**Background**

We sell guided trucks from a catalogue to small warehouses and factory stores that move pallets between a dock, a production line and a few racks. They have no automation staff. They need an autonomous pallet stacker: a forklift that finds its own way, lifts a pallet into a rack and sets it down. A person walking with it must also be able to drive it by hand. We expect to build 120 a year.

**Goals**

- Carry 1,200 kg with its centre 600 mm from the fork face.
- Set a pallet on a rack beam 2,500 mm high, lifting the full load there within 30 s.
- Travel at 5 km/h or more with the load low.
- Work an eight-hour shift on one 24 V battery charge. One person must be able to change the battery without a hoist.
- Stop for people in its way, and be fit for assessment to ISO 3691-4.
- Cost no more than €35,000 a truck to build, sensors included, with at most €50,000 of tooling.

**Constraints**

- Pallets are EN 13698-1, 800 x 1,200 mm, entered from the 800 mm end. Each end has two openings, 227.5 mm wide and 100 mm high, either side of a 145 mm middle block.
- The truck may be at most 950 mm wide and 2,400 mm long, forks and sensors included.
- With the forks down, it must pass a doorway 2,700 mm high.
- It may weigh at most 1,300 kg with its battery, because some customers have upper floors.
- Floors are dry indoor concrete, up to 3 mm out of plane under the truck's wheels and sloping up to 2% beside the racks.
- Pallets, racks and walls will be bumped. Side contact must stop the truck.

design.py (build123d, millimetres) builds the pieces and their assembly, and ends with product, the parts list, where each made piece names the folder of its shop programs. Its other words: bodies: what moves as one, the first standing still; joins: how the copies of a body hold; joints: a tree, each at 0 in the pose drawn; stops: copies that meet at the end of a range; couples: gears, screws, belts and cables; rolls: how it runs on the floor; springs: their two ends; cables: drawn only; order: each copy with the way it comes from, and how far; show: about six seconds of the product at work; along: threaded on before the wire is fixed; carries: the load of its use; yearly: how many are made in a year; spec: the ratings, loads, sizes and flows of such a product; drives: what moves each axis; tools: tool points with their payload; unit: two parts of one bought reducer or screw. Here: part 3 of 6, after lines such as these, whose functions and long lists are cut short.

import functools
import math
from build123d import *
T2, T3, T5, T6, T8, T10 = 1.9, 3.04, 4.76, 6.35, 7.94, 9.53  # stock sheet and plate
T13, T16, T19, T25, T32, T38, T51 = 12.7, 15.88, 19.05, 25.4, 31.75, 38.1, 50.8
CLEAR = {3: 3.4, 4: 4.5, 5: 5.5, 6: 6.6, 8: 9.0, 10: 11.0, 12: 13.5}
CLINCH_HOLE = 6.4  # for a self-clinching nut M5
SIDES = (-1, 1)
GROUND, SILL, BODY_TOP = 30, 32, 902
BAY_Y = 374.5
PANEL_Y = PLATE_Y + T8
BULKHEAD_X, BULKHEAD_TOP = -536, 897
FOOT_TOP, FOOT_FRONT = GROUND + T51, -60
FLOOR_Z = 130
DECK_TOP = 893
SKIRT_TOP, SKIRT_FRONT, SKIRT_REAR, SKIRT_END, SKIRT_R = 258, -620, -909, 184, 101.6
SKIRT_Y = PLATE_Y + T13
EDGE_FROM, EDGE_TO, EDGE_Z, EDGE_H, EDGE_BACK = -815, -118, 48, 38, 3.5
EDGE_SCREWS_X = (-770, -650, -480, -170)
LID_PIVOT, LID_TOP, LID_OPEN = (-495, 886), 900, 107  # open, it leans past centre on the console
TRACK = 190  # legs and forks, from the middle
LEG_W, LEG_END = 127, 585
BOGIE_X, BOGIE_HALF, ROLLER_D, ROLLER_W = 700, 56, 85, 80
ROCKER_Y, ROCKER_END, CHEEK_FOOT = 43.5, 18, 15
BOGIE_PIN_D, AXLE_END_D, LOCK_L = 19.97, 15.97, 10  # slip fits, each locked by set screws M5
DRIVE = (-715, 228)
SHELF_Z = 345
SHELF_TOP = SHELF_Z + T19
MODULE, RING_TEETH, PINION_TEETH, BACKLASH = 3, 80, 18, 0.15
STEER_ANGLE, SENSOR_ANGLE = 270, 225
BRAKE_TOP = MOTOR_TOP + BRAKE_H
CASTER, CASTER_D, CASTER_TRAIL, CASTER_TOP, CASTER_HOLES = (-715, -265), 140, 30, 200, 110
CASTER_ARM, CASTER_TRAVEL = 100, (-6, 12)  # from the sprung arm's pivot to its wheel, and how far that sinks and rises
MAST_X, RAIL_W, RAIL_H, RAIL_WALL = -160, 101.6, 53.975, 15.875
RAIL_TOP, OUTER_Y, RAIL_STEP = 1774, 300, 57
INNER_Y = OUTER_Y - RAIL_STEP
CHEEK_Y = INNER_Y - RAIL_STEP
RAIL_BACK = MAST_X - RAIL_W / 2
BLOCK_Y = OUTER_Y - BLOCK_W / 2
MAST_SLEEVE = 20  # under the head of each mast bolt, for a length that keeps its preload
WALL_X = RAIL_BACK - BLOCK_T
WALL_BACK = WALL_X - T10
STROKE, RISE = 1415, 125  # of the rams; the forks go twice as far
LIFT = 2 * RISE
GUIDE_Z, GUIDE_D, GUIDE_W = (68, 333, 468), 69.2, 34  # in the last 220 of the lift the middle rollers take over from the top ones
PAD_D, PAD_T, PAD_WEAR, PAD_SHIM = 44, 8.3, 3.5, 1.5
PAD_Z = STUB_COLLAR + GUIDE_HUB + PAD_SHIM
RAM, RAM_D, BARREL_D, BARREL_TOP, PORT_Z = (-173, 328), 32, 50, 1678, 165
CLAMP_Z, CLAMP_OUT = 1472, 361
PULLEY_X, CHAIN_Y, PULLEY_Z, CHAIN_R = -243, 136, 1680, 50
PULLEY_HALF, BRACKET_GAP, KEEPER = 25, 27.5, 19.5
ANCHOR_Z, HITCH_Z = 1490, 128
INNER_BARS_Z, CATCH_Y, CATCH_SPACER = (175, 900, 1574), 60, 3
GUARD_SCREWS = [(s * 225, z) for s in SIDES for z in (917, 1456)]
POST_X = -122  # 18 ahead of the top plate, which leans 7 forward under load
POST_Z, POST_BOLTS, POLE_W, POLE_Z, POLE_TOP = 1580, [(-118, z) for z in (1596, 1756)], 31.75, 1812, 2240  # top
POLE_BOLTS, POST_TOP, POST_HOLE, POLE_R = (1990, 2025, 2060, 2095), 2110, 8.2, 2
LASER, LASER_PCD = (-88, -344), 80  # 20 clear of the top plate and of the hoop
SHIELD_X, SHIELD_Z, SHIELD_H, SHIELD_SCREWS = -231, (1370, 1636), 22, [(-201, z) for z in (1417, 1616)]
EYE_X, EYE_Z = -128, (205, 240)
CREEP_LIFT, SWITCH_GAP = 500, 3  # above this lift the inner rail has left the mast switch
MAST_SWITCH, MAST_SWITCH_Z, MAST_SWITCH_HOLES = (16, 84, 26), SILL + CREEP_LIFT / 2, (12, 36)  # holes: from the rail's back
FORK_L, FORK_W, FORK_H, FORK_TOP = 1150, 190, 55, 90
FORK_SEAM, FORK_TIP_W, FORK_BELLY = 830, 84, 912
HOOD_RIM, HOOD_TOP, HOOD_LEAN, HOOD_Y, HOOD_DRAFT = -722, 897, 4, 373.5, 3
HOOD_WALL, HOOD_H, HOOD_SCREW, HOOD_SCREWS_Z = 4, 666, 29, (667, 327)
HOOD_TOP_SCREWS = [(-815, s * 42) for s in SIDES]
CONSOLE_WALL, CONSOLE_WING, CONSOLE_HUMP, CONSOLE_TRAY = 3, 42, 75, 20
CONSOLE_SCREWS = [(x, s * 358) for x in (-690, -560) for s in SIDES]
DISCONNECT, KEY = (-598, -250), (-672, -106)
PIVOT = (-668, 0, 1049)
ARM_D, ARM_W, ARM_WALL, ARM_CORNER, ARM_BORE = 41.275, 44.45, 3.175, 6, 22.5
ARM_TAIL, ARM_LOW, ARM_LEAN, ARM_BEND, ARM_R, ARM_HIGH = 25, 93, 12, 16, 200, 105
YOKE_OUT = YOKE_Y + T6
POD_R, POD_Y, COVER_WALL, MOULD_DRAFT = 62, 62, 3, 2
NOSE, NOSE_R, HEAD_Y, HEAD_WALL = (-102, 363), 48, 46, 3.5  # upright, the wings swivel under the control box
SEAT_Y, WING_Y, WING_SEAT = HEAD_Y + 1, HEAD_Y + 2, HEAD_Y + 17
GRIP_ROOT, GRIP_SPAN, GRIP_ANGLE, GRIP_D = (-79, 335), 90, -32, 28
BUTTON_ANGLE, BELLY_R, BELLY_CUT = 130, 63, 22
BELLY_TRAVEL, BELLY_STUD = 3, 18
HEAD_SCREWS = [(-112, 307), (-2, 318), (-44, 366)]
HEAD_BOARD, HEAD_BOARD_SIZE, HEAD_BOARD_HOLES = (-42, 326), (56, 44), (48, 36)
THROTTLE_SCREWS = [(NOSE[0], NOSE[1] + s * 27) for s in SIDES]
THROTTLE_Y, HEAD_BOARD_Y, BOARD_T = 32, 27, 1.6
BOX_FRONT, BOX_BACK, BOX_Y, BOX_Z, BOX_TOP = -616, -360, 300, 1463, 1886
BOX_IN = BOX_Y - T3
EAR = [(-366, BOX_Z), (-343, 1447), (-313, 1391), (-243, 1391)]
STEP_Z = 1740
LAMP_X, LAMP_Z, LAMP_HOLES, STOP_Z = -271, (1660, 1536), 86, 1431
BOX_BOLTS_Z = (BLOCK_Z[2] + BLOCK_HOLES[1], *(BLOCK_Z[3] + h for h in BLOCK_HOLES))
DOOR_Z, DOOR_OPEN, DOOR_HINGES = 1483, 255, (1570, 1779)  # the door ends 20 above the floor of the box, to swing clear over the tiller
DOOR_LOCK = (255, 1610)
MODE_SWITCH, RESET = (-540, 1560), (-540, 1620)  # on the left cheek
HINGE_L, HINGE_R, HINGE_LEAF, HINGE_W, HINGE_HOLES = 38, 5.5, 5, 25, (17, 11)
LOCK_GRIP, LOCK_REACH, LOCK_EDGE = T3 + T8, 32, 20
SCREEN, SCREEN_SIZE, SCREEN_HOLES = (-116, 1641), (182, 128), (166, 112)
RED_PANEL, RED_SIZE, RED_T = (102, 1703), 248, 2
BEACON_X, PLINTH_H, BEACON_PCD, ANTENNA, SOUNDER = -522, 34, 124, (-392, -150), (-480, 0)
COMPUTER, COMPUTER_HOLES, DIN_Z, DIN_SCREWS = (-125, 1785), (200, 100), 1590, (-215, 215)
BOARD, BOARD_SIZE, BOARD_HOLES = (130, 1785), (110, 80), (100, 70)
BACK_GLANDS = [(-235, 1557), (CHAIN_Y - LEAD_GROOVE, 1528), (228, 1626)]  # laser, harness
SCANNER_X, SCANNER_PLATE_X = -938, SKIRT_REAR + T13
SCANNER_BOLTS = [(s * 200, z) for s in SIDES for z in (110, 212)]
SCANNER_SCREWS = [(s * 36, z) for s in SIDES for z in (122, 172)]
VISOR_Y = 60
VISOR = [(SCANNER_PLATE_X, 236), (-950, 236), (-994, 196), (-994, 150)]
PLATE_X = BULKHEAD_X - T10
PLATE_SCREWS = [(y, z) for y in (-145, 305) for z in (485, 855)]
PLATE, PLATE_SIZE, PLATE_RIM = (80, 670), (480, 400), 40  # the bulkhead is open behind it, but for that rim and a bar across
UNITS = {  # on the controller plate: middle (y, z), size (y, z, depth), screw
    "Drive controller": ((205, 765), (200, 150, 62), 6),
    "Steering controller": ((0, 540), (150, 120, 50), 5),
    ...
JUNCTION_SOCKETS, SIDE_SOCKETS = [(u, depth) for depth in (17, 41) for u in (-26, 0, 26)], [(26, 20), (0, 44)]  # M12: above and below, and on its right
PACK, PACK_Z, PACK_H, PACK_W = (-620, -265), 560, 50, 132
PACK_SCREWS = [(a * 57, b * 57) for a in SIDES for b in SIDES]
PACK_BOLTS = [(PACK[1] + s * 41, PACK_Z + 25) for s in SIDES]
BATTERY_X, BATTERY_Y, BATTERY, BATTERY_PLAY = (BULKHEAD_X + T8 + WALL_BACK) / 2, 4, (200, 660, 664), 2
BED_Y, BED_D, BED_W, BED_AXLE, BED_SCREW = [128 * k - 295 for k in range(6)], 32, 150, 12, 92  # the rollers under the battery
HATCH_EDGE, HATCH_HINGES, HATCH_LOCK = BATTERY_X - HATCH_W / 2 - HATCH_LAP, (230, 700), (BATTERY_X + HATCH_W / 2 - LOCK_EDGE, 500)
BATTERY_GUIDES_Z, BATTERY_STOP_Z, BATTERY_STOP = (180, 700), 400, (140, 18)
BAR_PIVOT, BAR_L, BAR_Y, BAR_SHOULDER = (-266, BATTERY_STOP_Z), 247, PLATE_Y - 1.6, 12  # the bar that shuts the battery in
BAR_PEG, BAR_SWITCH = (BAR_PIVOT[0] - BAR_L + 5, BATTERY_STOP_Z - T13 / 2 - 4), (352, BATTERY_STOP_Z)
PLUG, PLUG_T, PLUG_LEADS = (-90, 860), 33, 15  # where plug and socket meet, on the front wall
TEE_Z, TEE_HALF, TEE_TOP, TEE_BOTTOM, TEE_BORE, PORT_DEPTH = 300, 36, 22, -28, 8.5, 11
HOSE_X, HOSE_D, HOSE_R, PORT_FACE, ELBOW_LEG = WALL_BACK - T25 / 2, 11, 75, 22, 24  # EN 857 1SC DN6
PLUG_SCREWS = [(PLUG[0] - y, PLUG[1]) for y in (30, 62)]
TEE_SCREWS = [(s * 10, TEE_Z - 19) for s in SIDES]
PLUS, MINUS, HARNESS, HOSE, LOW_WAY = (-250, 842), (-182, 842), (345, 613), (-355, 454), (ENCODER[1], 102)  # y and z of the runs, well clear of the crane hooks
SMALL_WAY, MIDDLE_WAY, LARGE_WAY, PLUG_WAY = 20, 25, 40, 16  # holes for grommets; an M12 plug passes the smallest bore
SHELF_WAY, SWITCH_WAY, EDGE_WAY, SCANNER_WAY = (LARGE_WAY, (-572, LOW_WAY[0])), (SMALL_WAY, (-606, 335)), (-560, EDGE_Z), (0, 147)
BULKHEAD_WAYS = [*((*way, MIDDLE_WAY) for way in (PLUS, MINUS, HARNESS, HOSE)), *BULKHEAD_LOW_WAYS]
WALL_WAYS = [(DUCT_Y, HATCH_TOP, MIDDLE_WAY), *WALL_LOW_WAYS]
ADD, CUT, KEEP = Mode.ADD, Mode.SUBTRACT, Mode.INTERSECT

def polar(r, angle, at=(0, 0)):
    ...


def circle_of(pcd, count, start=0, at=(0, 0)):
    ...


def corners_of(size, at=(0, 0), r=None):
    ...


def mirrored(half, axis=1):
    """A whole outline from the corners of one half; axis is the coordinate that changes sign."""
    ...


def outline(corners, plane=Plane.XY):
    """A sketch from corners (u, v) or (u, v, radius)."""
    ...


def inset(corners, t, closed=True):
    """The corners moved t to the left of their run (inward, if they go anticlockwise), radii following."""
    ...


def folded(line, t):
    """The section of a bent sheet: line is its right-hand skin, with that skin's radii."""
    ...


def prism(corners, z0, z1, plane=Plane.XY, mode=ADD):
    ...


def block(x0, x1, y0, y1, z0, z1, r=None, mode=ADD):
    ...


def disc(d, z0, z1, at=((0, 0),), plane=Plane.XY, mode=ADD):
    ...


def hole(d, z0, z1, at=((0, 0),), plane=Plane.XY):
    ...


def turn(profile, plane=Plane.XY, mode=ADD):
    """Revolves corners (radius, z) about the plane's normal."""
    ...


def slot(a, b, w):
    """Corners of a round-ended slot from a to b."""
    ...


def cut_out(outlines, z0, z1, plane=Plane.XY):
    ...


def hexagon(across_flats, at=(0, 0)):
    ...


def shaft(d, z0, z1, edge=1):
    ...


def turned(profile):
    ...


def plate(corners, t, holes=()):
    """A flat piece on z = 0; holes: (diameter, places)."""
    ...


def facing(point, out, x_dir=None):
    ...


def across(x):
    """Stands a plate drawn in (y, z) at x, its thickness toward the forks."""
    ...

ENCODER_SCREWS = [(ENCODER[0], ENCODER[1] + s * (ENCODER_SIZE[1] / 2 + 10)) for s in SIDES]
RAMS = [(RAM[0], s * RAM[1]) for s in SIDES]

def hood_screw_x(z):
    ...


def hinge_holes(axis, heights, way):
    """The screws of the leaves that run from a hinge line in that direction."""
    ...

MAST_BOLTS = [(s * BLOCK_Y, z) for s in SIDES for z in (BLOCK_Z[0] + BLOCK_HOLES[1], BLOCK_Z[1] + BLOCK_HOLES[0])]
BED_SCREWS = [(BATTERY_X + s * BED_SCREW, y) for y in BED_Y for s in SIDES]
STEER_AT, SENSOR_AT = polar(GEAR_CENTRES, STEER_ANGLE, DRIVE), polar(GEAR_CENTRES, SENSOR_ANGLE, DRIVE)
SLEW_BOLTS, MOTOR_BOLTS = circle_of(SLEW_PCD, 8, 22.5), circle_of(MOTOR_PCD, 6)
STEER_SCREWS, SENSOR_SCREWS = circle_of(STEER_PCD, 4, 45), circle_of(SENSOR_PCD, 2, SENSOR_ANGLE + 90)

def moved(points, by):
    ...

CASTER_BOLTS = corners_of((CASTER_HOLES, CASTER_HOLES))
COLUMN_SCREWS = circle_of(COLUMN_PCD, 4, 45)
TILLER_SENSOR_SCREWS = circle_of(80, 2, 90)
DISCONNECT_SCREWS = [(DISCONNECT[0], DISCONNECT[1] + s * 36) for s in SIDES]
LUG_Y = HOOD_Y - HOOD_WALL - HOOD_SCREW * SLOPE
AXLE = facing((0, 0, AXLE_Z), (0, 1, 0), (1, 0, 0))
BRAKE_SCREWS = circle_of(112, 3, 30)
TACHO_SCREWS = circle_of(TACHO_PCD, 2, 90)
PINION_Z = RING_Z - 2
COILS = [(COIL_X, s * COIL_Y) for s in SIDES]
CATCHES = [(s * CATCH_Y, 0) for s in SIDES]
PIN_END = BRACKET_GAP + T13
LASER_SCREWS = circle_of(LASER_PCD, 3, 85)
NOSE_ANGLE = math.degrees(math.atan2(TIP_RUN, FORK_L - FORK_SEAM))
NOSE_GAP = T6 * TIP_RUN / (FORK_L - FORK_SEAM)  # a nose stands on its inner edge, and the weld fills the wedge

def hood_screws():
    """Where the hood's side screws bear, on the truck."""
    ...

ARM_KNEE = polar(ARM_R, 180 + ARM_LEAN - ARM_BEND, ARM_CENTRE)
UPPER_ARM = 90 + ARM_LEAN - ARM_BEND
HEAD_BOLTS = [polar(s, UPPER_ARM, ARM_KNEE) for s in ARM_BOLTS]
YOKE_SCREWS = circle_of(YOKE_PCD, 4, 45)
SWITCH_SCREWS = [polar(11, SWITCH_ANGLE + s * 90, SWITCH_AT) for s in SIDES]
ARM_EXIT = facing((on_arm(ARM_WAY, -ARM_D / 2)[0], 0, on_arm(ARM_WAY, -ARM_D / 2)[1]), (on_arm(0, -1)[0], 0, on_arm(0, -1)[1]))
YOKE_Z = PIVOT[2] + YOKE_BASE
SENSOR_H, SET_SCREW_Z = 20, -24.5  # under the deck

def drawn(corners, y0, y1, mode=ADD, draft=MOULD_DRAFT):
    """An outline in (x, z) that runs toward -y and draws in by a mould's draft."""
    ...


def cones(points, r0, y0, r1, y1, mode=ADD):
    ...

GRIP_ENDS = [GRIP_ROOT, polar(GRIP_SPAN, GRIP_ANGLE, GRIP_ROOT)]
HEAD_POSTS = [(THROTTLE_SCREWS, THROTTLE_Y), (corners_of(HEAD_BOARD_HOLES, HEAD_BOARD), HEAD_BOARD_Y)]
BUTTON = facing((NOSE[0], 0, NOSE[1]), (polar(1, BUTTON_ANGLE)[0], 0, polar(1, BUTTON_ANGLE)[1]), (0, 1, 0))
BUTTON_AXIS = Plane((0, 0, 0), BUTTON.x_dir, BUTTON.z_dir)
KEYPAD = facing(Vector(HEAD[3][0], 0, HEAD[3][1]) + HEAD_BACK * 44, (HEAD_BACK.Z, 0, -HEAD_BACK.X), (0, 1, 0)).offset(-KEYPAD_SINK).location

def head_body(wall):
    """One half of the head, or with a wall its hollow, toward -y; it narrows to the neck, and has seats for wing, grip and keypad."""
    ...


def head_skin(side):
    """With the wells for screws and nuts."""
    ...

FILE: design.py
def make_head(side):
    outside, inside = head_skin(side), head_body(HEAD_WALL)
    heading, deep = polar(1, UPPER_ARM), ARM_D / 2 + 0.1
    neck = facing((ARM_KNEE[0], 0, ARM_KNEE[1]), (heading[0], 0, heading[1]), (0, 1, 0))
    rib = [polar(aside, UPPER_ARM - 90, polar(ARM_HIGH - back, UPPER_ARM, ARM_KNEE)) for aside, back in ((-60, 5), (60, 5), (60, 3), (-60, 3))]
    with BuildPart() as hollow:
        add(inside)
        drawn(rib, 0, 50, CUT, -0.6)
        cones(HEAD_BOLTS, 8.3, ARM_W / 2, 8.6, 40, CUT)
        cones(HEAD_SCREWS, 4.2 if side > 0 else 6.4, 0, 5.8 if side > 0 else 7.1, 50, CUT)
        for points, y in HEAD_POSTS * (side > 0):
            cones(points, 2.9, y, 3.2, 50, CUT)
    with BuildPart() as part:
        add(outside)
        add(hollow.part, mode=CUT)
        prism([(-ARM_W / 2, -deep, 5), (1, -deep - 0.5), (1, deep + 0.5), (-ARM_W / 2, deep, 5)], 40, ARM_HIGH, neck, CUT)
        hole(12, 30, 60, [NOSE], Plane.XZ)
        hole(5.2, 30, 60, GRIP_ENDS, Plane.XZ)
        hole(13.5, 30, 70, plane=BUTTON)
        hole(6, -8, 1, plane=Plane(KEYPAD))
        hole(CLEAR[6], 0, 40, HEAD_BOLTS, Plane.XZ)
        if side < 0:
            hole(CLEAR[4], 0, HEAD_WALL, HEAD_SCREWS, Plane.XZ)
        else:
            cones(HEAD_SCREWS, 1.55, 0, 1.42, 14, CUT)
            for points, y in HEAD_POSTS:
                cones(points, 1.15, y, 1.05, y + 10.5, CUT)
            mirror(about=Plane.XZ, mode=Mode.REPLACE)
    return part.part


def make_head_right():
    return make_head(-1)


def make_head_left():
    return make_head(1)


def make_grip():
    """A hollow loop; its two ends stand on y = 0."""
    loop = [(0, 61), (-32, 149), (62, 149), (GRIP_SPAN, 32)]
    paths = [FilletPolyline([(0, y), *loop, (GRIP_SPAN, y)], radius=30).wire() for y in (0, 20)]
    with BuildPart() as part:
        for path, d, mode in zip(paths, (GRIP_D, GRIP_D - 8), (ADD, CUT)):
            sweep(facing(path @ 0, path % 0) * Face(Wire.make_circle(d / 2)), path, mode=mode)
        hole(3.8, -21, 0, [(0, 0), (GRIP_SPAN, 0)], Plane.XZ)
    return part.part


BELLY = [(BELLY_R - 8, -38), (BELLY_R, -36, 5), (BELLY_R, 36, 5), (BELLY_R - 8, 38)]


def make_belly_button():
    """About the head's nose; its stem is screwed onto the plunger of the throttle unit."""
    top = BELLY_R - COVER_WALL + 1
    with BuildPart() as part:
        turn(folded(BELLY, COVER_WALL), Plane.YZ)
        block(-50, 50, -80, 80, BELLY_CUT, 80, mode=KEEP)
        turn([(2.4, BELLY_CUT), (6.2, BELLY_CUT), (6.55, top), (2.05, top)])
    return part.part


@functools.cache
def wing_body(wall):
    """About the nose, toward -y: a thumb wheel with a paddle, cut away round the grip; with a wall, its hollow."""
    dome = inset([(45, WING_Y), (44.5, WING_Y + 10, 6), (36, WING_Y + 29, 7), (0, WING_Y + 29)], wall, False)
    with BuildPart() as part:
        turn([(0, dome[0][1]), *dome], Plane.XZ)
        with BuildPart() as paddle:
            drawn(inset([(3, 13, 8), (-12, 43, 8), (-44, 2, 8), (-14, -7, 8)], wall), WING_Y + 8, WING_Y + 44 - wall)
            fillet(paddle.faces().sort_by(Axis.Y)[0].edges(), 4.5 - wall)
        drawn(inset([(*polar(14, -98), 4), polar(80, -98), polar(90, -50), polar(80, -2), (*polar(14, -2), 4)], -wall), WING_Y - 1, WING_Y + 50, CUT, -MOULD_DRAFT)
        cones([(0, 0)], *((7.4, WING_Y - 1, 8) if wall else (4.2, WING_SEAT, 4.8)), WING_Y + 50, CUT)
    return part.part


def make_wing(side):
    outside, inside = wing_body(0), wing_body(COVER_WALL)
    with BuildPart() as part:
        add(outside)
        add(inside, mode=CUT)
        drawn(corners_of((10.25, 8.2), r=2), WING_Y, WING_SEAT - COVER_WALL, CUT, 0.6)
        hole(CLEAR[4], WING_Y, WING_SEAT, plane=Plane.XZ)
        if side > 0:
            mirror(about=Plane.XZ, mode=Mode.REPLACE)
    return part.part


def make_wing_right():
    return make_wing(-1)


def make_wing_left():
    return make_wing(1)


def make_throttle_unit():
    with BuildPart() as part:
        disc(44, -THROTTLE_Y, 14, plane=Plane.XZ)
        prism(corners_of((12, 64), r=5), -THROTTLE_Y, 3 - THROTTLE_Y, Plane.XZ)
        hole(10.05, -THROTTLE_Y, 14, plane=Plane.XZ)
        hole(16.1, -3.05, 3.05, plane=Plane.XZ)
        hole(3.2, -THROTTLE_Y, 0, moved(THROTTLE_SCREWS, (-NOSE[0], -NOSE[1])), Plane.XZ)
        hole(15.06, 15 - BELLY_TRAVEL, 18, plane=BUTTON_AXIS)
        hole(13.06, 18, 30, plane=BUTTON_AXIS)
    return part.part


def make_belly_plunger():
    return turned([(0, 15), (7.5, 15), (7.5, 18), (6.5, 18), (6.5, BELLY_CUT), (3, BELLY_CUT), (3, BELLY_CUT + BELLY_STUD), (0, BELLY_CUT + BELLY_STUD)])


def make_throttle_shaft():
    end = WING_SEAT - COVER_WALL
    with BuildPart() as part:
        disc(9.95, -end, end, plane=Plane.XZ)
        disc(16, -3, 3, plane=Plane.XZ)
        for s in SIDES:
            for z in SIDES:
                block(-6, 6, *sorted((s * HEAD_Y, s * end)), *sorted((z * 3.95, z * 6)), mode=CUT)
            hole(4, *sorted((s * (end - 14), s * end)), plane=Plane.XZ)
    return part.part


def make_keypad():
    """Lift, lower and horn keys on the head's back."""
    with BuildPart() as part:
        prism(corners_of((60, 44), r=8), 0, 4)
        disc(13, 4, 6, [(19 * k, 0) for k in (-1, 0, 1)])
    return part.part


def make_tiller_board():
    return plate(corners_of(HEAD_BOARD_SIZE), BOARD_T, [(3.2, corners_of(HEAD_BOARD_HOLES))])


# ---------------------------------------------------------------- control box
LAMP_SCREWS = [(LAMP_X, z + s * LAMP_HOLES / 2) for z in LAMP_Z for s in SIDES]
BEACON_SCREWS = circle_of(BEACON_PCD, 3, 0)
SOUNDER_SCREWS = [(SOUNDER[0], s * 48) for s in SIDES]
BACK_SCREWS = corners_of(COMPUTER_HOLES, COMPUTER) + [(y, DIN_Z) for y in DIN_SCREWS]
BOX_R = 2.5 + T3
FLANGE_Z = (BOX_BOLTS_Z[0] - 24, STEP_Z)
DOOR_X = BOX_FRONT - T3
DOOR_AXIS = (DOOR_X - HINGE_R, -BOX_Y - HINGE_R)


def make_box_side(side):
    """A cheek that reaches to the mast, with a flange for its bolts."""
    edge = WALL_X - BOX_R
    with BuildPart() as part:
        prism([(BOX_FRONT, BOX_Z), (*EAR[0], 30), (*EAR[1], 30), (*EAR[2], 6), (edge - 2, EAR[3][1], 12), (edge - 2, FLANGE_Z[0]), (edge, FLANGE_Z[0]), (edge, STEP_Z), (-313, STEP_Z, 22),
               (BOX_BACK + 2, BOX_TOP, 3), (BOX_FRONT, BOX_TOP)], BOX_IN, BOX_Y, Plane.XZ)
        prism(folded([(edge - 10, -BOX_Y), (WALL_X, -BOX_Y, BOX_R), (WALL_X, 38 - BOX_Y)], T3), *FLANGE_Z)
        hole(CLEAR[12], edge, WALL_X, [(-BLOCK_Y, z) for z in BOX_BOLTS_Z], Plane.YZ)
        hole(3, BOX_IN, BOX_Y, LAMP_SCREWS, Plane.XZ)
        hole(9, BOX_IN, BOX_Y, [(LAMP_X, z) for z in LAMP_Z], Plane.XZ)
        hole(22.4, BOX_IN, BOX_Y, [(LAMP_X - 2, STOP_Z)], Plane.XZ)
        if side < 0:
            hole(4, BOX_IN, BOX_Y, hinge_holes(DOOR_AXIS[0], DOOR_HINGES, 1), Plane.XZ)
        else:
            hole(22.4, BOX_IN, BOX_Y, [MODE_SWITCH, RESET], Plane.XZ)
            mirror(about=Plane.XZ, mode=Mode.REPLACE)
    return part.part


def make_box_side_right():
    return make_box_side(-1)


def make_box_side_left():
    return make_box_side(1)


def make_ear_rim():
    """Shields the stop button's contacts under a cheek."""
    with BuildPart() as part:
        prism(folded([(-356, 1456), (*EAR[1], 6), (*EAR[2], 6), (-260, EAR[2][1])], T3), 0, 26)
    return part.part


def make_box_shell():
    line = [(BOX_FRONT, DOOR_Z + 14), (BOX_FRONT, BOX_Z, BOX_R), (BOX_BACK, BOX_Z, BOX_R), (BOX_BACK, BOX_TOP, BOX_R), (BOX_FRONT, BOX_TOP, BOX_R), (BOX_FRONT, BOX_TOP - 30)]
    back = (BOX_BACK - T3, BOX_BACK)
    with BuildPart() as part:
        prism(folded(line, T3), -BOX_IN, BOX_IN, Plane.XZ)
        cut_out([corners_of((64, 28), (s * BOX_IN, z), 10) for s in SIDES for z in BOX_BOLTS_Z], *back, Plane.YZ)  # ways for the driver and the lamps' leads
        hole(CLINCH_HOLE, *back, BACK_SCREWS, Plane.YZ)
        hole(3, *back, corners_of(BOARD_HOLES, BOARD), Plane.YZ)
        hole(22.4, *back, BACK_GLANDS, Plane.YZ)
        hole(12.5, BOX_Z, BOX_Z + T3, [SOUNDER])
        hole(3, BOX_Z, BOX_Z + T3, SOUNDER_SCREWS)
        hole(22.4, BOX_TOP - T3, BOX_TOP, [ANTENNA])
        hole(SMALL_WAY, BOX_TOP - T3, BOX_TOP, [(BEACON_X, 0)])
    return part.part


def make_box_door():
    with BuildPart() as part:
        prism(mirrored([(BOX_Y, DOOR_Z, 3), (BOX_Y, BOX_TOP, 3)], 0), 0, T3)
        cut_out([corners_of((SCREEN_SIZE[0] - 32, SCREEN_SIZE[1] - 32), SCREEN, 3)], 0, T3)
        hole(CLEAR[4], 0, T3, corners_of(SCREEN_HOLES, SCREEN))
        hole(4, 0, T3, hinge_holes(DOOR_AXIS[1], DOOR_HINGES, 1))
        hole(22.4, 0, T3, [DOOR_LOCK])
    return part.part


def make_door_strike():
    """Stands on the left cheek; the lock's cam turns in behind it"""
    y = DOOR_LOCK[0] + LOCK_EDGE
    return plate([(y, -25, 4), (BOX_IN, -25), (BOX_IN, 25), (y, 25, 4)], T3)


def make_hinge_leaf(crank=0):
    """The fixed half, toward -x, with the pin; crank: how far its seat lies below the door's face."""
    half, top = HINGE_L / 2, HINGE_LEAF - HINGE_R
    with BuildPart() as part:
        block(-HINGE_W, -HINGE_R - 0.3, -HINGE_R - crank, top, -half, half)
        disc(5, -half, half)
        for z0, z1 in ((-half, -half / 2), (half / 2, half)):
            disc(2 * HINGE_R - 0.4, z0, z1)
            block(-HINGE_W, 0, 0.6 - HINGE_R, top, z0, z1)
        hole(CLEAR[4], 0, 20, hinge_holes(0, [0], -1), Plane.XZ)
    return part.part


def make_hinge_flap():
    """The half that goes with the door, toward +x."""
    half, top = HINGE_L / 2, HINGE_LEAF - HINGE_R
    with BuildPart() as part:
        block(HINGE_R + 0.3, HINGE_W, -HINGE_R, top, -half, half)
        disc(2 * HINGE_R - 0.4, 0.05 - half / 2, half / 2 - 0.05)
        block(0, HINGE_W, 0.6 - HINGE_R, top, 0.05 - half / 2, half / 2 - 0.05)
        hole(5.06, -half, half)
        hole(CLEAR[4], 0, 20, hinge_holes(0, [0], 1), Plane.XZ)
    return part.part


def make_lock_body():
    return turned([(6.03, 0.1 - LOCK_GRIP), (11, 0.1 - LOCK_GRIP), (11, 0), (14, 0), (13, 3), (6.03, 3), (6.03, -1.97), (8.03, -1.97), (8.03, -5.03), (6.03, -5.03)])


def make_lock_spindle():
    with BuildPart() as part:
        turn([(0, -LOCK_GRIP), (6, -LOCK_GRIP), (6, -5), (8, -5), (8, -2), (6, -2), (6, 3), (0, 3)])
        block(-3.5, 3.5, -3.5, 3.5, -LOCK_GRIP - 3.8, -LOCK_GRIP)
        block(-4, 4, -4, 4, -1, 3, mode=CUT)  # for a square key
        hole(5, -LOCK_GRIP - 4, -4)
    return part.part


def make_lock_cam():
    with BuildPart() as part:
        prism(corners_of((LOCK_REACH + 8, 16), (LOCK_REACH / 2 - 4, 0), 7), -LOCK_GRIP - 4, -LOCK_GRIP)
        block(-3.53, 3.53, -3.53, 3.53, -LOCK_GRIP - 4, 0, mode=CUT)
    return part.part


def make_red_panel():
    return plate(corners_of((RED_SIZE, RED_SIZE), r=3), RED_T)


def make_screen():
    with BuildPart() as part:
        prism(corners_of(SCREEN_SIZE, r=5), -8, 0)
        prism(corners_of((SCREEN_SIZE[0] - 34, SCREEN_SIZE[1] - 34), r=3), 0, 38)
        prism(corners_of((SCREEN_SIZE[0] - 44, SCREEN_SIZE[1] - 30)), -8, -6, mode=CUT)
        hole(4, -6.5, 0, corners_of(SCREEN_HOLES))
    return part.part


def make_screen_glass():
    return plate(corners_of((SCREEN_SIZE[0] - 44, SCREEN_SIZE[1] - 30)), 1.5)


def make_beacon_plinth():
    with BuildPart() as part:
        prism(folded([(75, 0), (75, PLINTH_H, BOX_R), (-75, PLINTH_H, BOX_R), (-75, 0)], T3), -75, 75, Plane.XZ)
        hole(CLINCH_HOLE, 0, PLINTH_H, BEACON_SCREWS)
        hole(14, 0, PLINTH_H)
    return part.part


def make_beacon():
    with BuildPart() as part:
        turn([(0, 0), (68, 0), (68, 4), (52, 4), (52, 40), (45, 112, 4), (0, 112)])
        hole(CLEAR[5], 0, 4, BEACON_SCREWS)
    return part.part


def make_beacon_lens():
    return turned([(0, 112), (48, 112), (52, 136), (56, 137), (56, 144, 2), (0, 144)])


def make_antenna():
    return turned([(0, -14), (11, -14), (11, 0), (14, 0), (14, 4), (10, 6), (10, 58), (9, 60), (7.5, 110), (4, 190), (3.5, 290, 3), (0, 290)])


def make_lamp():
    with BuildPart() as part:
        block(-13, 13, -52, 52, 0, 5, 8)
        prism([(-35, 4), (35, 4), (30, 14, 5), (-30, 14, 5)], -10, 10, Plane.YZ)
        hole(CLEAR[3], 0, 5, [(0, s * LAMP_HOLES / 2) for s in SIDES])
    return part.part


def make_stop_button():
    """IEC 60947-5-1, for a 22 mm hole."""
    return turned([(0, -40), (10, -40), (10, -18), (11, -18), (11, 0), (30, 0), (30, 2), (15, 3), (15, 14), (0, 14)])


def make_stop_knob():
    return turned([(0, 14), (12, 14), (12, 20), (20, 22), (20, 33, 4), (0, 36)])


def make_key_switch():
    with BuildPart() as part:
        turn([(0, -38), (10, -38), (10, -16), (11, -16), (11, 0), (15, 0), (14, 6), (0, 6)])
        prism(corners_of((24, 10), (0, 7), 4), -3, 3, Plane.XZ)
    return part.part


def make_reset_button():
    """IEC 60947-5-1, flush in its collar"""
    return turned([(0, -38), (10, -38), (10, -16), (11, -16), (11, 0), (15, 0), (14, 9), (11.5, 9), (11.5, 7), (0, 7)])


def make_gland():
    return turned([(7.5, -12), (11, -12), (11, 0), (15, 0), (15, 6), (13, 7), (13, 24, 3), (7.5, 24)])


def make_sounder():
    with BuildPart() as part:
        turn([(0, 0), (42, 0), (40, 15, 5), (0, 15)])
        prism(corners_of((16, 112), r=7), 0, 3)
        hole(CLEAR[3], 0, 3, moved(SOUNDER_SCREWS, (-SOUNDER[0], 0)))
    return part.part


def make_computer():
    w, h = COMPUTER_HOLES
    with BuildPart() as part:
        prism(corners_of((w + 16, h + 30), r=3), 0, 3)
        prism(corners_of((w - 20, h + 30), r=3), 0, 62)
        cut_out([corners_of((6, 200), (12 * k, 0)) for k in range(-6, 7)], 50, 62)
        hole(CLEAR[5], 0, 3, corners_of(COMPUTER_HOLES))
    return part.part


def make_din_rail():
    """EN 60715, 35 x 7.5."""
    with BuildPart() as part:
        prism(mirrored([(13.5, 0), (13.5, 6.5), (17.5, 6.5), (17.5, 7.5), (12.5, 7.5), (12.5, 1)], 0), -230, 230, Plane.YZ)
        hole(CLEAR[5], 0, 1, [(y, 0) for y in DIN_SCREWS])
    return part.part


MODULES = {"Safety controller": (-140, 90, 110, 105), "Converter": (-40, 56, 110, 100), "Radio": (45, 50, 110, 90), "Terminal strip": (150, 96, 60, 48)}  # y, width, height, depth


def make_module(name):
    _, w, h, depth = MODULES[name]
    with BuildPart() as part:
        prism(mirrored([(h / 2, 4), (h / 2, depth * 0.6), (h / 2 - 14, depth * 0.6), (h / 2 - 14, depth)], 0), -w / 2, w / 2, Plane.YZ)
        prism(mirrored([(17, 4), (17, 6.5), (17.5, 6.5), (17.5, 7.5)], 0), -w, w, Plane.YZ, CUT)
    return part.part


def make_interface_board():
    return plate(corners_of(BOARD_SIZE), BOARD_T, [(3.2, corners_of(BOARD_HOLES))])


# ---------------------------------------------------------------- scanner
def make_scanner_plate():
    return plate(mirrored([(215, 36, 5), (215, VISOR[0][1], 5)], 0), T8, [(6, SCANNER_BOLTS), (CLEAR[5], SCANNER_SCREWS), (SMALL_WAY, [SCANNER_WAY])])


def make_visor():
    with BuildPart() as part:
        prism(folded([VISOR[0], (*VISOR[1], 6), (*VISOR[2], 6), VISOR[3]], T3), -VISOR_Y + T3, VISOR_Y - T3, Plane.XZ)
    return part.part


def make_visor_cheek():
    return plate([VISOR[0], (*VISOR[1], 6), (*VISOR[2], 6), VISOR[3], (-975, 132, 8), (SCANNER_PLATE_X, 132)], T3)


def make_scanner():
    """Hangs head down; x = 0 is its back."""
    with BuildPart() as part:
        prism([(0, -51), (0, 51), (-92, 51, 32), (-92, -51, 32)], 104, 190)
        hole(5, -12, 0, SCANNER_SCREWS, Plane.YZ)
    return part.part


def make_scanner_head():
    return turned([(0, 40), (46, 40, 5), (46, 60), (41, 62), (45, 104), (0, 104)])


# ---------------------------------------------------------------- power electrics and hydraulics
def unit_screws(name, at=(0, 0)):
    _, (w, h, _), _ = UNITS[name]
    return corners_of((w - 16, h - 16), at) if h > 100 else [(at[0] + s * (w / 2 - 8), at[1]) for s in SIDES]


def make_controller_plate():
    holes = [(screw, unit_screws(name, at)) for name, (at, _, screw) in UNITS.items()]
    return plate(corners_of(PLATE_SIZE, PLATE, 8), T10, [(CLEAR[8], PLATE_SCREWS), *holes])


def make_unit(name):
    """A controller, contactor, fuse holder, relay, junction box or horn on its base, with its terminals."""
    _, (w, h, depth), screw = UNITS[name]
    with BuildPart() as part:
        prism(corners_of((w, h), r=4), 0, 6)
        if name == "Horn":
            turn([(0, 0), (26, 0), (26, 18), (30, 22), (30, depth - 6), (0, depth)])
        else:
            prism(corners_of((w - 32, h), r=5), 0, depth)
        if name == "Junction box":
            disc(15, -h / 2 - 10, h / 2 + 10, JUNCTION_SOCKETS, Plane.XZ)
            disc(15, 0, w / 2 - 6, SIDE_SOCKETS, Plane.YZ)
        elif name in TERMINALS:
            disc(12, depth, depth + 14, terminals(name))
        hole(CLEAR[screw], 0, 6, unit_screws(name))
    return part.part


TERMINALS = {"Drive controller": (6, 27, -50), "Steering controller": (3, 36, 35), "Main contactor": (2, 34, 0), "Drive contactor": (2, 34, 0),
             "Fuse holder": (2, 60, 0), "Steering fuse": (2, 28, 0)}  # count, pitch, height


def terminals(name):
    count, step, v = TERMINALS[name]
    return [((k - (count - 1) / 2) * step, v) for k in range(count)]


def make_manifold():
    back = BULKHEAD_X - PACK[0]
    with BuildPart() as part:
        block(-PACK_W / 2, back, -PACK_W / 2, PACK_W / 2, 0, PACK_H, 4)
        hole(6, 0, PACK_H, PACK_SCREWS)
        disc(36, -125, -66, [(-25, 25)], Plane.YZ)  # lowering valve
        prism(hexagon(22, (28, 25)), -90, -66, Plane.YZ)  # relief valve
        hole(10, back - 22, back, moved(PACK_BOLTS, (-PACK[1], -PACK_Z)), Plane.YZ)
        hole(14, 52, 66, [(10, 25)], Plane.XZ)
    return part.part


def make_pump_motor():
    with BuildPart() as part:
        prism(corners_of((PACK_W, PACK_W), r=9), PACK_H, PACK_H + 10)
        turn([(0, PACK_H), (60, PACK_H), (60, 66), (56, 68), (56, 195), (58, 196), (58, 232, 8), (0, 232)])
        hole(CLEAR[6], PACK_H, PACK_H + 10, PACK_SCREWS)
        disc(12, -70, -50, [(0, 210 + 12 * s) for s in SIDES], Plane.XZ)
    return part.part


def make_oil_tank():
    with BuildPart() as part:
        prism(corners_of((PACK_W, PACK_W), r=9), -10, 0)
        disc(96, -18, -10)
        prism([(-188, -190, 16), (72, -190, 16), (72, -18, 10), (-188, -18, 10)], -48, 48, Plane.XZ)
        hole(CLEAR[6], -10, 0, PACK_SCREWS)
        disc(32, -18, 2, [(-152, 22)])  # filler with breather
    return part.part


def make_tee_block():
    """One M14 x 1.5 port above and one at each end, in milled faces for the sealing rings, ISO 9974-1."""
    with BuildPart() as part:
        block(-T25, 0, -TEE_HALF, TEE_HALF, TEE_BOTTOM, TEE_TOP)
        for port, depth in [(facing((-T25 / 2, s * TEE_HALF, 0), (0, s, 0)), TEE_HALF) for s in SIDES] + [(Plane((-T25 / 2, 0, TEE_TOP)), TEE_TOP)]:
            floor = PORT_DEPTH + 3
            turn([(0, 0), (0, -depth), (TEE_BORE / 2, -depth), (TEE_BORE / 2, -floor - 1.2), (6.25, -floor), (6.25, -PORT_DEPTH), (7, -PORT_DEPTH), (7, 0)], port, CUT)
        hole(CLEAR[6], -T25, 0, moved(TEE_SCREWS, (0, -TEE_Z)), Plane.YZ)
    return part.part


def make_hose_adapter():
    with BuildPart() as part:
        disc(14, -9, 22)
        prism(hexagon(19), 0, 8)
        hole(7, -9, 22)
    return part.part


PACK_REACH, RAM_REACH = PACK[1] - PACK_W / 2 - HOSE[0], RAM[0] - PORT_FACE - HOSE_X


def make_hose_elbow(reach):
    """reach: from the port's face to the axis of the hose, which leaves toward -y."""
    with BuildPart() as part:
        disc(14, -9, reach)
        prism(hexagon(19), 0, 8)
        block(-9, 9, -9, 9, reach - 9, reach + 9, 3)
        disc(14, 0, ELBOW_LEG, [(0, reach)], Plane.XZ)
        hole(7, -9, reach + 3)
        hole(7, 0, ELBOW_LEG, [(0, reach)], Plane.XZ)
    return part.part


def make_battery():
    w, length, high = BATTERY
    cells = [(s * 48, (k - 2.5) * 107) for s in SIDES for k in range(6)]
    with BuildPart() as part:
        block(-w / 2, w / 2, -length / 2, length / 2, 0, high, 5)
        block(4 - w / 2, w / 2 - 4, 4 - length / 2, length / 2 - 4, high - 45, high, mode=CUT)
        hole(26, -length, length, [(s * 50, high - 22) for s in SIDES], Plane.XZ)
        extrude([outline(corners_of((92, 103), p, 4), Plane.XY.offset(high - 45)) for p in cells], 10, dir=(0, 0, 1))
        disc(26, high - 35, high - 18, cells)  # filler caps
        extrude([outline(slot((x + 30 * (-1) ** k, y + 30), (x + 30 * (-1) ** k, y + 77), 20), Plane.XY.offset(high - 35)) for k, (x, y) in enumerate(cells) if k % 6 < 5], 14, dir=(0, 0, 1))
        disc(22, high - 35, high - 14, [(s * 48, 298) for s in SIDES])
        prism(folded([(70, length / 2), (70, length / 2 + 42, 16), (-70, length / 2 + 42, 16), (-70, length / 2)], 10), high - 164, high - 148)  # pull handle
    return part.part


def make_battery_socket():
    """z = 0 is the wall, x = 0 the face that the plug meets."""
    with BuildPart() as part:
        block(-92, 0, -33, 33, 0, PLUG_T, 4)
        block(-20, 0, -28, 28, 4, PLUG_T - 4, mode=CUT)
        hole(CLEAR[6], 0, PLUG_T, moved(PLUG_SCREWS, (-PLUG[0], -PLUG[1])))
    return part.part


def make_battery_plug():
    """Pulls out along x by a handle that stands free over the battery."""
    with BuildPart() as part:
        block(0, 96, -33, 33, 0.5, PLUG_T, 4)
        block(-20, 1, -27.9, 27.9, 4.1, PLUG_T - 4.1)
        prism(folded([(96, PLUG_T), (96, PLUG_T + 42, 16), (0, PLUG_T + 42, 16), (0, PLUG_T)], 10), -7, 7, Plane.XZ)
    return part.part


def make_disconnect():
    with BuildPart() as part:
        block(-28, 28, -46, 46, -62, 0, 6)
        disc(14, 0, 34)
        hole(6, -12, 0, moved(DISCONNECT_SCREWS, (-DISCONNECT[0], -DISCONNECT[1])))
    return part.part


def make_disconnect_knob():
    return turned([(0, 34), (23, 34), (23, 48, 5), (0, 52)])


# ---------------------------------------------------------------- standard parts
HEADS = {"ISO4762": {3: (5.5, 3), 4: (7, 4), 5: (8.5, 5), 6: (10, 6), 8: (13, 8), 10: (16, 10), 12: (18, 12)},
         "ISO7380": {3: (5.7, 1.65), 4: (7.6, 2.2), 5: (9.5, 2.75), 6: (10.5, 3.3), 8: (14, 4.4)},
         "ISO4017": {6: (10, 4), 8: (13, 5.3), 10: (16, 6.4), 12: (18, 7.5)},
         "TAPPING": {2.9: (5.5, 2.4), 3.9: (7.5, 3.1), 4.8: (9.5, 3.7)}}


@functools.cache
def make_screw(standard, d, length):
    with BuildPart() as part:
        disc(d, -length, 0)
        if standard == "ISO10642":
            turn([(0, 0), (0, -0.62 * d), (d / 2, -0.62 * d), (1.12 * d, 0)])
            prism(hexagon(0.6 * d), -0.4 * d, 0, mode=CUT)
        elif standard == "ISO4017":
            prism(hexagon(HEADS[standard][d][0]), 0, HEADS[standard][d][1])
        else:
            wide, high = HEADS[standard][d]
            crown = [(wide / 2, 0.9 * high), (0.45 * wide, high)] if standard == "ISO4762" else [(wide / 2, 0.15 * high), (0.42 * wide, 0.55 * high), (0.23 * wide, high)]
            turn([(0, 0), (wide / 2, 0), *crown, (0, high)])
            prism(hexagon((0.75 if standard == "ISO4762" else 0.5) * d), 0.45 * high, high, mode=CUT)
    return part.part


def make_nut(d, across_flats, high):
    return plate(hexagon(across_flats), high, [(d, [(0, 0)])])


def make_ring(bore, outside, high):
    return turned(corners_of(((outside - bore) / 2, high), ((outside + bore) / 4, high / 2)))


def make_clinch_nut():
    return turned([(2.5, -0.9), (CLINCH_HOLE / 2, -0.9), (CLINCH_HOLE / 2, 0), (4.35, 0), (4.35, 2), (2.5, 2)])


def make_set_screw(d, length):
    """ISO 4026."""
    with BuildPart() as part:
        turn([(0, -length), (d / 2 - 0.5, -length), (d / 2, 0.5 - length), (d / 2, 0), (0, 0)])
        prism(hexagon(d / 2), -2.3, 0, mode=CUT)
    return part.part


def make_grommet(d):
    """For a hole of d, 3% tight; z = 0 is under its flange."""
    r, bore = d / 2, d / 2 - (2 if d == SMALL_WAY else 3)
    return turned([(bore, -T6), (1.03 * r, -T6), (1.03 * r, 0), (r + 2, 0), (r + 2, 2, 1), (bore, 2, 1)])


def make_standoff():
    with BuildPart() as part:
        prism(hexagon(5.5), 0, 10)
        disc(3, -5, 0)
        hole(3, 3, 10)
    return part.part


def make_dowel(d, length):
    return turned(shaft(d, 0, length, 0.6))


# ---------------------------------------------------------------- places
UP, DOWN, FORE, AFT = (0, 0, 1), (0, 0, -1), (1, 0, 0), (-1, 0, 0)

INNER, CARRIAGE, TILLER = Pos(0, 0, RISE), Pos(0, 0, LIFT), Pos(*PIVOT)
DRIVE_AXIS = Pos(*DRIVE)
DECK_UNDER, BOX_WALL = DECK_TOP - T6, BOX_BACK - T3
HUMP_TOP, BOARD_X = HOOD_TOP + CONSOLE_HUMP, BOX_WALL - 10
BOGIES = [(BOGIE_X, s * TRACK, ROLLER_D / 2) for s in SIDES]
ROLLERS = [(x + s * BOGIE_HALF, y, z) for x, y, z in BOGIES for s in SIDES]
PULLEYS = [(PULLEY_X, s * CHAIN_Y, PULLEY_Z + RISE) for s in SIDES]
CASTER_HUB = (CASTER[0] - CASTER_TRAIL, CASTER[1], CASTER_D / 2)
CASTER_PIVOT = (CASTER_HUB[0] + CASTER_ARM, *CASTER_HUB[1:])
COIL_SEATS = [(*p, CASTER_PIVOT[2]) for p in moved(COILS, CASTER_PIVOT)]
THROTTLE = (PIVOT[0] + NOSE[0], 0, PIVOT[2] + NOSE[1])
ANCHORS = [(PULLEY_X + way * CHAIN_R, s * CHAIN_Y, z + T19) for way, z in ((-1, ANCHOR_Z), (1, HITCH_Z + LIFT)) for s in SIDES]


def at(point, out=UP, x_dir=None):
    """Puts a piece's origin on the point, its z axis along out."""
    return facing(point, out, x_dir).location


def sideways(point, s, out=0):
    """On an axis across the truck, out from the point toward side s."""
    return at((point[0], point[1] + s * out, point[2]), (0, s, 0), FORE)


def flat(points, z, out=UP):
    return [at((x, y, z), out) for x, y in points]


def upright(points, x, out=AFT):
    return [at((x, y, z), out, (0, 1, 0)) for y, z in points]


def on_tiller(point, s=0, y=0):
    place = (PIVOT[0] + point[0], s * y, PIVOT[2] + point[1])
    return at(place, (0, s, 0), FORE) if s else Pos(*place)


def rail_place(s, y, z):
    return Pos(MAST_X, s * y, SILL + z) * Rot(0, 0, 90 + 90 * s)


def fork_nose_place(y, s):
    return CARRIAGE * Pos(FORK_SEAM, y + s * FORK_W / 2, FORK_TOP - T5) * Rot(0, 0, -s * NOSE_ANGLE) * Pos(NOSE_GAP, (T6 if s < 0 else 0), 0) * Rot(90, 0, 0)


def both_hands(x, t, y=0, z=0, way=1):
    """Stands a plate drawn in (y, z) between x and x + t on the right and on the left, its y outward from y, or with way -1 inward."""
    return [Pos(x + t * (s * way < 0), s * y, z) * Rot(0, 0, 90 - 90 * s * way) * across(0) for s in SIDES]


def unit_place(name):
    return upright([UNITS[name][0]], PLATE_X)[0] * Rot(0, 0, 180)


def module_place(name):
    return upright([(MODULES[name][0], DIN_Z)], BOX_WALL)[0]


GUIDES = [sideways((MAST_X, 0, z + up), s, y) for y, up in ((INNER_Y, RISE), (CHEEK_Y, LIFT)) for s in SIDES for z in GUIDE_Z]
EDGES = [at((EDGE_FROM, s * SKIRT_Y, EDGE_Z), FORE, (0, s, 0)) for s in SIDES]
PINIONS = [Pos(*p, PINION_Z) * Rot(0, 0, angle + 180 + 180 / PINION_TEETH) for p, angle in ((STEER_AT, STEER_ANGLE), (SENSOR_AT, SENSOR_ANGLE))]
WHEEL = DRIVE_AXIS * AXLE.location
LUGS = [Pos(hood_screw_x(z), s * LUG_Y, z) * Rot(90 - 90 * s, 0, 0) for s in SIDES for z in HOOD_SCREWS_Z]
LAMPS = [[sideways((LAMP_X, 0, z), s, BOX_Y) for s in SIDES] for z in LAMP_Z]
STOPS = [sideways((LAMP_X - 2, 0, STOP_Z), s, BOX_Y) for s in SIDES]
CHEEK_CONTROLS = [sideways((x, 0, z), 1, BOX_Y) for x, z in (MODE_SWITCH, RESET)]
RAM_SEATS = [Pos(*p) * Rot(0, 0, 90 - 90 * s) for s, p in zip(SIDES, RAMS)]
BAR_AXIS = sideways((BAR_PIVOT[0], BAR_Y, BAR_PIVOT[1]), 1)
BAR_SENSOR = upright([BAR_SWITCH], BAR_PIVOT[0] - BAR_L - SWITCH_GAP, FORE)[0]
MAST_SENSOR = Pos(RAIL_BACK + RAIL_W, OUTER_Y, MAST_SWITCH_Z)
ADAPTERS = [at((HOSE_X, 0, TEE_Z + TEE_TOP)), *(sideways((HOSE_X, 0, TEE_Z), s, TEE_HALF) for s in SIDES)]
ELBOW = sideways((PACK[0] + 10, PACK[1], PACK_Z + PACK_H / 2), -1, PACK_W / 2)
RAM_ELBOWS = upright([(y, PORT_Z) for _, y in RAMS], RAM[0] - PORT_FACE)
HATCH_AXIS = (HATCH_EDGE, PANEL_Y + T3 + HINGE_R)
DOOR_LEAVES, DOOR_FLAPS = ([Pos(*DOOR_AXIS, z) * Rot(0, 0, angle) for z in DOOR_HINGES] for angle in (180, 90))
HATCH_LEAVES = [Pos(*HATCH_AXIS, z) for z in HATCH_HINGES]
LOCKS = [upright([DOOR_LOCK], DOOR_X)[0], sideways((HATCH_LOCK[0], 0, HATCH_LOCK[1]), 1, PANEL_Y + T3)]
BED = [(BATTERY_X, y, FLOOR_Z + BED_AXLE / 2) for y in BED_Y]
BOGIE_LOCKS = [at((x, y + s * (LEG_W - T10) / 2, z - BOGIE_PIN_D / 2 - LOCK_L), DOWN) for x, y, z in BOGIES for s in SIDES]
BOGIE_LOCKS += [at((x + k * (BOGIE_HALF + AXLE_END_D / 2 + LOCK_L), y + s * (ROCKER_Y + T10 / 2), z), (k, 0, 0)) for x, y, z in BOGIES for s in SIDES for k in SIDES]
GLANDS = upright(BACK_GLANDS, BOX_BACK, FORE)
PANEL_NUTS = [*(p * Pos(0, 0, -T3 - 6) for p in STOPS), Pos(*ANTENNA, BOX_TOP - T3 - 6), Pos(*KEY, HUMP_TOP - CONSOLE_WALL - 6), *(p * Pos(0, 0, -T3 - 6) for p in GLANDS + LOCKS + CHEEK_CONTROLS)]
CLINCH_NUTS = upright(BACK_SCREWS, BOX_BACK, FORE) + flat(moved(BEACON_SCREWS, (BEACON_X, 0)), BOX_TOP + PLINTH_H - T3, DOWN)
BATTERY_GUIDES = [*(Pos(BULKHEAD_X + T8, 0, z) for z in BATTERY_GUIDES_Z), Pos(WALL_BACK, 0, BATTERY_GUIDES_Z[0] + T6) * Rot(0, 180, 0)]
WAYS = [  # hole, the copy that has it, where a grommet's flange lies, and the way out
    (SMALL_WAY, "Tiller yoke-1", (*PIVOT[:2], YOKE_Z + T6), UP),
    (SMALL_WAY, "Tiller arm-1", Vector(PIVOT) + ARM_EXIT.origin, ARM_EXIT.z_dir),
    (SMALL_WAY, "Box shell-1", (BEACON_X, 0, BOX_TOP - T3), DOWN),
    (SMALL_WAY, "Scanner plate-1", (SCANNER_PLATE_X + T8, *SCANNER_WAY), FORE),
    *((SMALL_WAY, f"Side plate-{k}", (EDGE_WAY[0], s * BAY_Y, EDGE_Z), (0, -s, 0)) for k, s in enumerate(SIDES, 1)),
    *((d, "Front wall-1", (WALL_BACK, y, z), AFT) for y, z, d in WALL_WAYS),
    *((d, "Bulkhead-1", (BULKHEAD_X, y, z), AFT) for y, z, d in BULKHEAD_WAYS),
    (MIDDLE_WAY, "Deck-1", (*KEY, DECK_UNDER), DOWN),
    *((d, "Drive shelf-1", (*p, SHELF_TOP), UP) for d, p in (SHELF_WAY, SWITCH_WAY)),
]


def on_leaves(places, way):
    return [place * at((x, HINGE_LEAF - HINGE_R, z), (0, 1, 0)) for place in places for x, z in hinge_holes(0, [0], way)]


SCREWS = {  # name: standard, diameter, length, where the heads bear; those that go into metal have a locking patch, DIN 267-28
    "Caster bolt": ("ISO4017", 10, 30, flat(moved(CASTER_BOLTS, CASTER), CASTER_TOP - 8, DOWN)),
    "Motor bolt": ("ISO4762", 8, 80, flat(moved(MOTOR_BOLTS, DRIVE), SHELF_Z + 12)),
    "Brake screw": ("ISO4762", 5, 60, flat(moved(BRAKE_SCREWS, DRIVE), BRAKE_TOP)),
    "Speed encoder screw": ("ISO4762", 4, 12, flat(moved(TACHO_SCREWS, DRIVE), BRAKE_TOP + 4)),
    "Slew bolt": ("ISO4762", 8, 40, flat(moved(SLEW_BOLTS, DRIVE), SHELF_TOP)),
    "Steering screw": ("ISO4762", 6, 25, flat(moved(STEER_SCREWS, STEER_AT) + moved(SENSOR_SCREWS, SENSOR_AT), SHELF_TOP + 10)),
    "Pinion screw": ("ISO4762", 6, 16, flat([STEER_AT, SENSOR_AT], PINION_Z - 2, DOWN)),
    "Mast bolt": ("ISO4017", 12, 45, upright(MAST_BOLTS, WALL_BACK - MAST_SLEEVE)),
    "Barrel screw": ("ISO10642", 12, 90, flat(RAMS, GROUND + 0.06, DOWN)),
    "Ram screw": ("ISO4017", 12, 50, flat(RAMS, RAIL_TOP + RISE)),
    "Pad screw": ("ISO10642", 6, 20, [p * Pos(0, 0, PAD_Z + PAD_T - PAD_WEAR) for p in GUIDES]),
    "Keeper screw": ("ISO4762", 6, 12, [sideways((x, y, z - KEEPER), s, PIN_END + 1.6) for s, (x, y, z) in zip(SIDES, PULLEYS)]),
    "Catch screw": ("ISO4762", 8, 12, upright(moved(CATCHES, (0, INNER_BARS_Z[-1] + RISE)), RAIL_BACK + CATCH_SPACER, FORE)),
    "Guard screw": ("ISO7380", 6, 12, upright(GUARD_SCREWS, WALL_X - T2)),
    "Sign screw": ("ISO7380", 4, 8, [sideways((RAM[0] + k * 22, 0, CLAMP_Z + T13 / 2), s, CLAMP_OUT + T2) for s in SIDES for k in SIDES]),
    "Photocell screw": ("ISO4762", 5, 40, [sideways((EYE_X, 0, z), s, OUTER_Y + 34) for s in SIDES for z in EYE_Z]),
    "Mast switch screw": ("ISO4762", 5, 22, [MAST_SENSOR * at((MAST_SWITCH[0], -y, 0), FORE) for y in MAST_SWITCH_HOLES]),
    "Encoder screw": ("ISO4762", 6, 16, flat(ENCODER_SCREWS, FOOT_TOP + 4)),
    "Post screw": ("ISO4017", 8, 25, [sideways((x, 0, z), -1, OUTER_Y + T13) for x, z in POST_BOLTS]),
    "Shield screw": ("ISO4017", 6, 12, [sideways((x, 0, z), -1, OUTER_Y + T3) for x, z in SHIELD_SCREWS]),
    "Pole screw": ("ISO7380", 4, 20, [sideways((POST_X, -OUTER_Y, z), 1) for z in POLE_BOLTS]),
    "Laser screw": ("ISO4762", 5, 16, flat(moved(LASER_SCREWS, LASER), POLE_TOP, DOWN)),
    "Pack bolt": ("ISO4017", 10, 25, upright(PACK_BOLTS, BULKHEAD_X + T8, FORE)),
    "Pack screw": ("ISO4762", 6, 25, flat(moved(PACK_SCREWS, PACK), PACK_Z + PACK_H + 10) + flat(moved(PACK_SCREWS, PACK), PACK_Z - 10, DOWN)),
    "Tee screw": ("ISO4762", 6, 35, upright(TEE_SCREWS, WALL_BACK - T25)),
    "Plate screw": ("ISO4762", 8, 20, upright(PLATE_SCREWS, PLATE_X)),
    "Controller screw": ("ISO4762", 6, 14, upright(unit_screws("Drive controller", UNITS["Drive controller"][0]), PLATE_X - 6)),
    "Unit screw": ("ISO4762", 5, 14, upright([p for name in list(UNITS)[1:] for p in unit_screws(name, UNITS[name][0])], PLATE_X - 6)),
    "Plug screw": ("ISO4762", 6, 40, upright(PLUG_SCREWS, WALL_BACK - PLUG_T)),
    "Bed screw": ("ISO7380", 5, 20, flat(BED_SCREWS, FLOOR_Z + BED_AXLE)),
    "Disconnect screw": ("ISO7380", 6, 16, flat(DISCONNECT_SCREWS, DECK_TOP)),
    "Scanner screw": ("ISO4762", 5, 16, upright(SCANNER_SCREWS, SCANNER_PLATE_X + T8, FORE)),
    "Scanner bolt": ("ISO4017", 6, 20, upright(SCANNER_BOLTS, SKIRT_REAR)),
    "Edge screw": ("ISO10642", 5, 14, [sideways((x, 0, EDGE_Z), s, SKIRT_Y + EDGE_BACK) for s in SIDES for x in EDGE_SCREWS_X]),
    "Lid screw": ("ISO7380", 8, 25, [sideways((LID_PIVOT[0], 0, LID_PIVOT[1]), s, PANEL_Y) for s in SIDES]),
    "Hatch screw": ("ISO7380", 4, 14, on_leaves(HATCH_LEAVES, -1)),
    "Hinge screw": ("ISO7380", 4, 8, on_leaves(DOOR_LEAVES, -1) + on_leaves(DOOR_FLAPS + HATCH_LEAVES, 1)),
    "Lock screw": ("ISO7380", 5, 10, [p * at((0, 0, -LOCK_GRIP - 4), DOWN) for p in LOCKS]),
    "Hood screw": ("ISO7380", 8, 16, [p.location for p in hood_screws()]),
    "Hood top screw": ("ISO7380", 6, 12, flat(HOOD_TOP_SCREWS, HOOD_TOP + T2)),
    "Console screw": ("ISO7380", 5, 14, flat(CONSOLE_SCREWS, HOOD_TOP + CONSOLE_WALL)),
    "Column screw": ("ISO4762", 6, 14, flat(moved(COLUMN_SCREWS, PIVOT), DECK_TOP + 8)),
    "Sensor screw": ("ISO4762", 5, 25, flat(moved(TILLER_SENSOR_SCREWS, PIVOT), DECK_UNDER - SENSOR_H, DOWN)),
    "Yoke screw": ("ISO4762", 6, 16, flat(moved(YOKE_SCREWS, PIVOT), YOKE_Z + T6)),
    "Switch screw": ("ISO7380", 4, 12, [on_tiller(p, -1, YOKE_OUT) for p in SWITCH_SCREWS]),
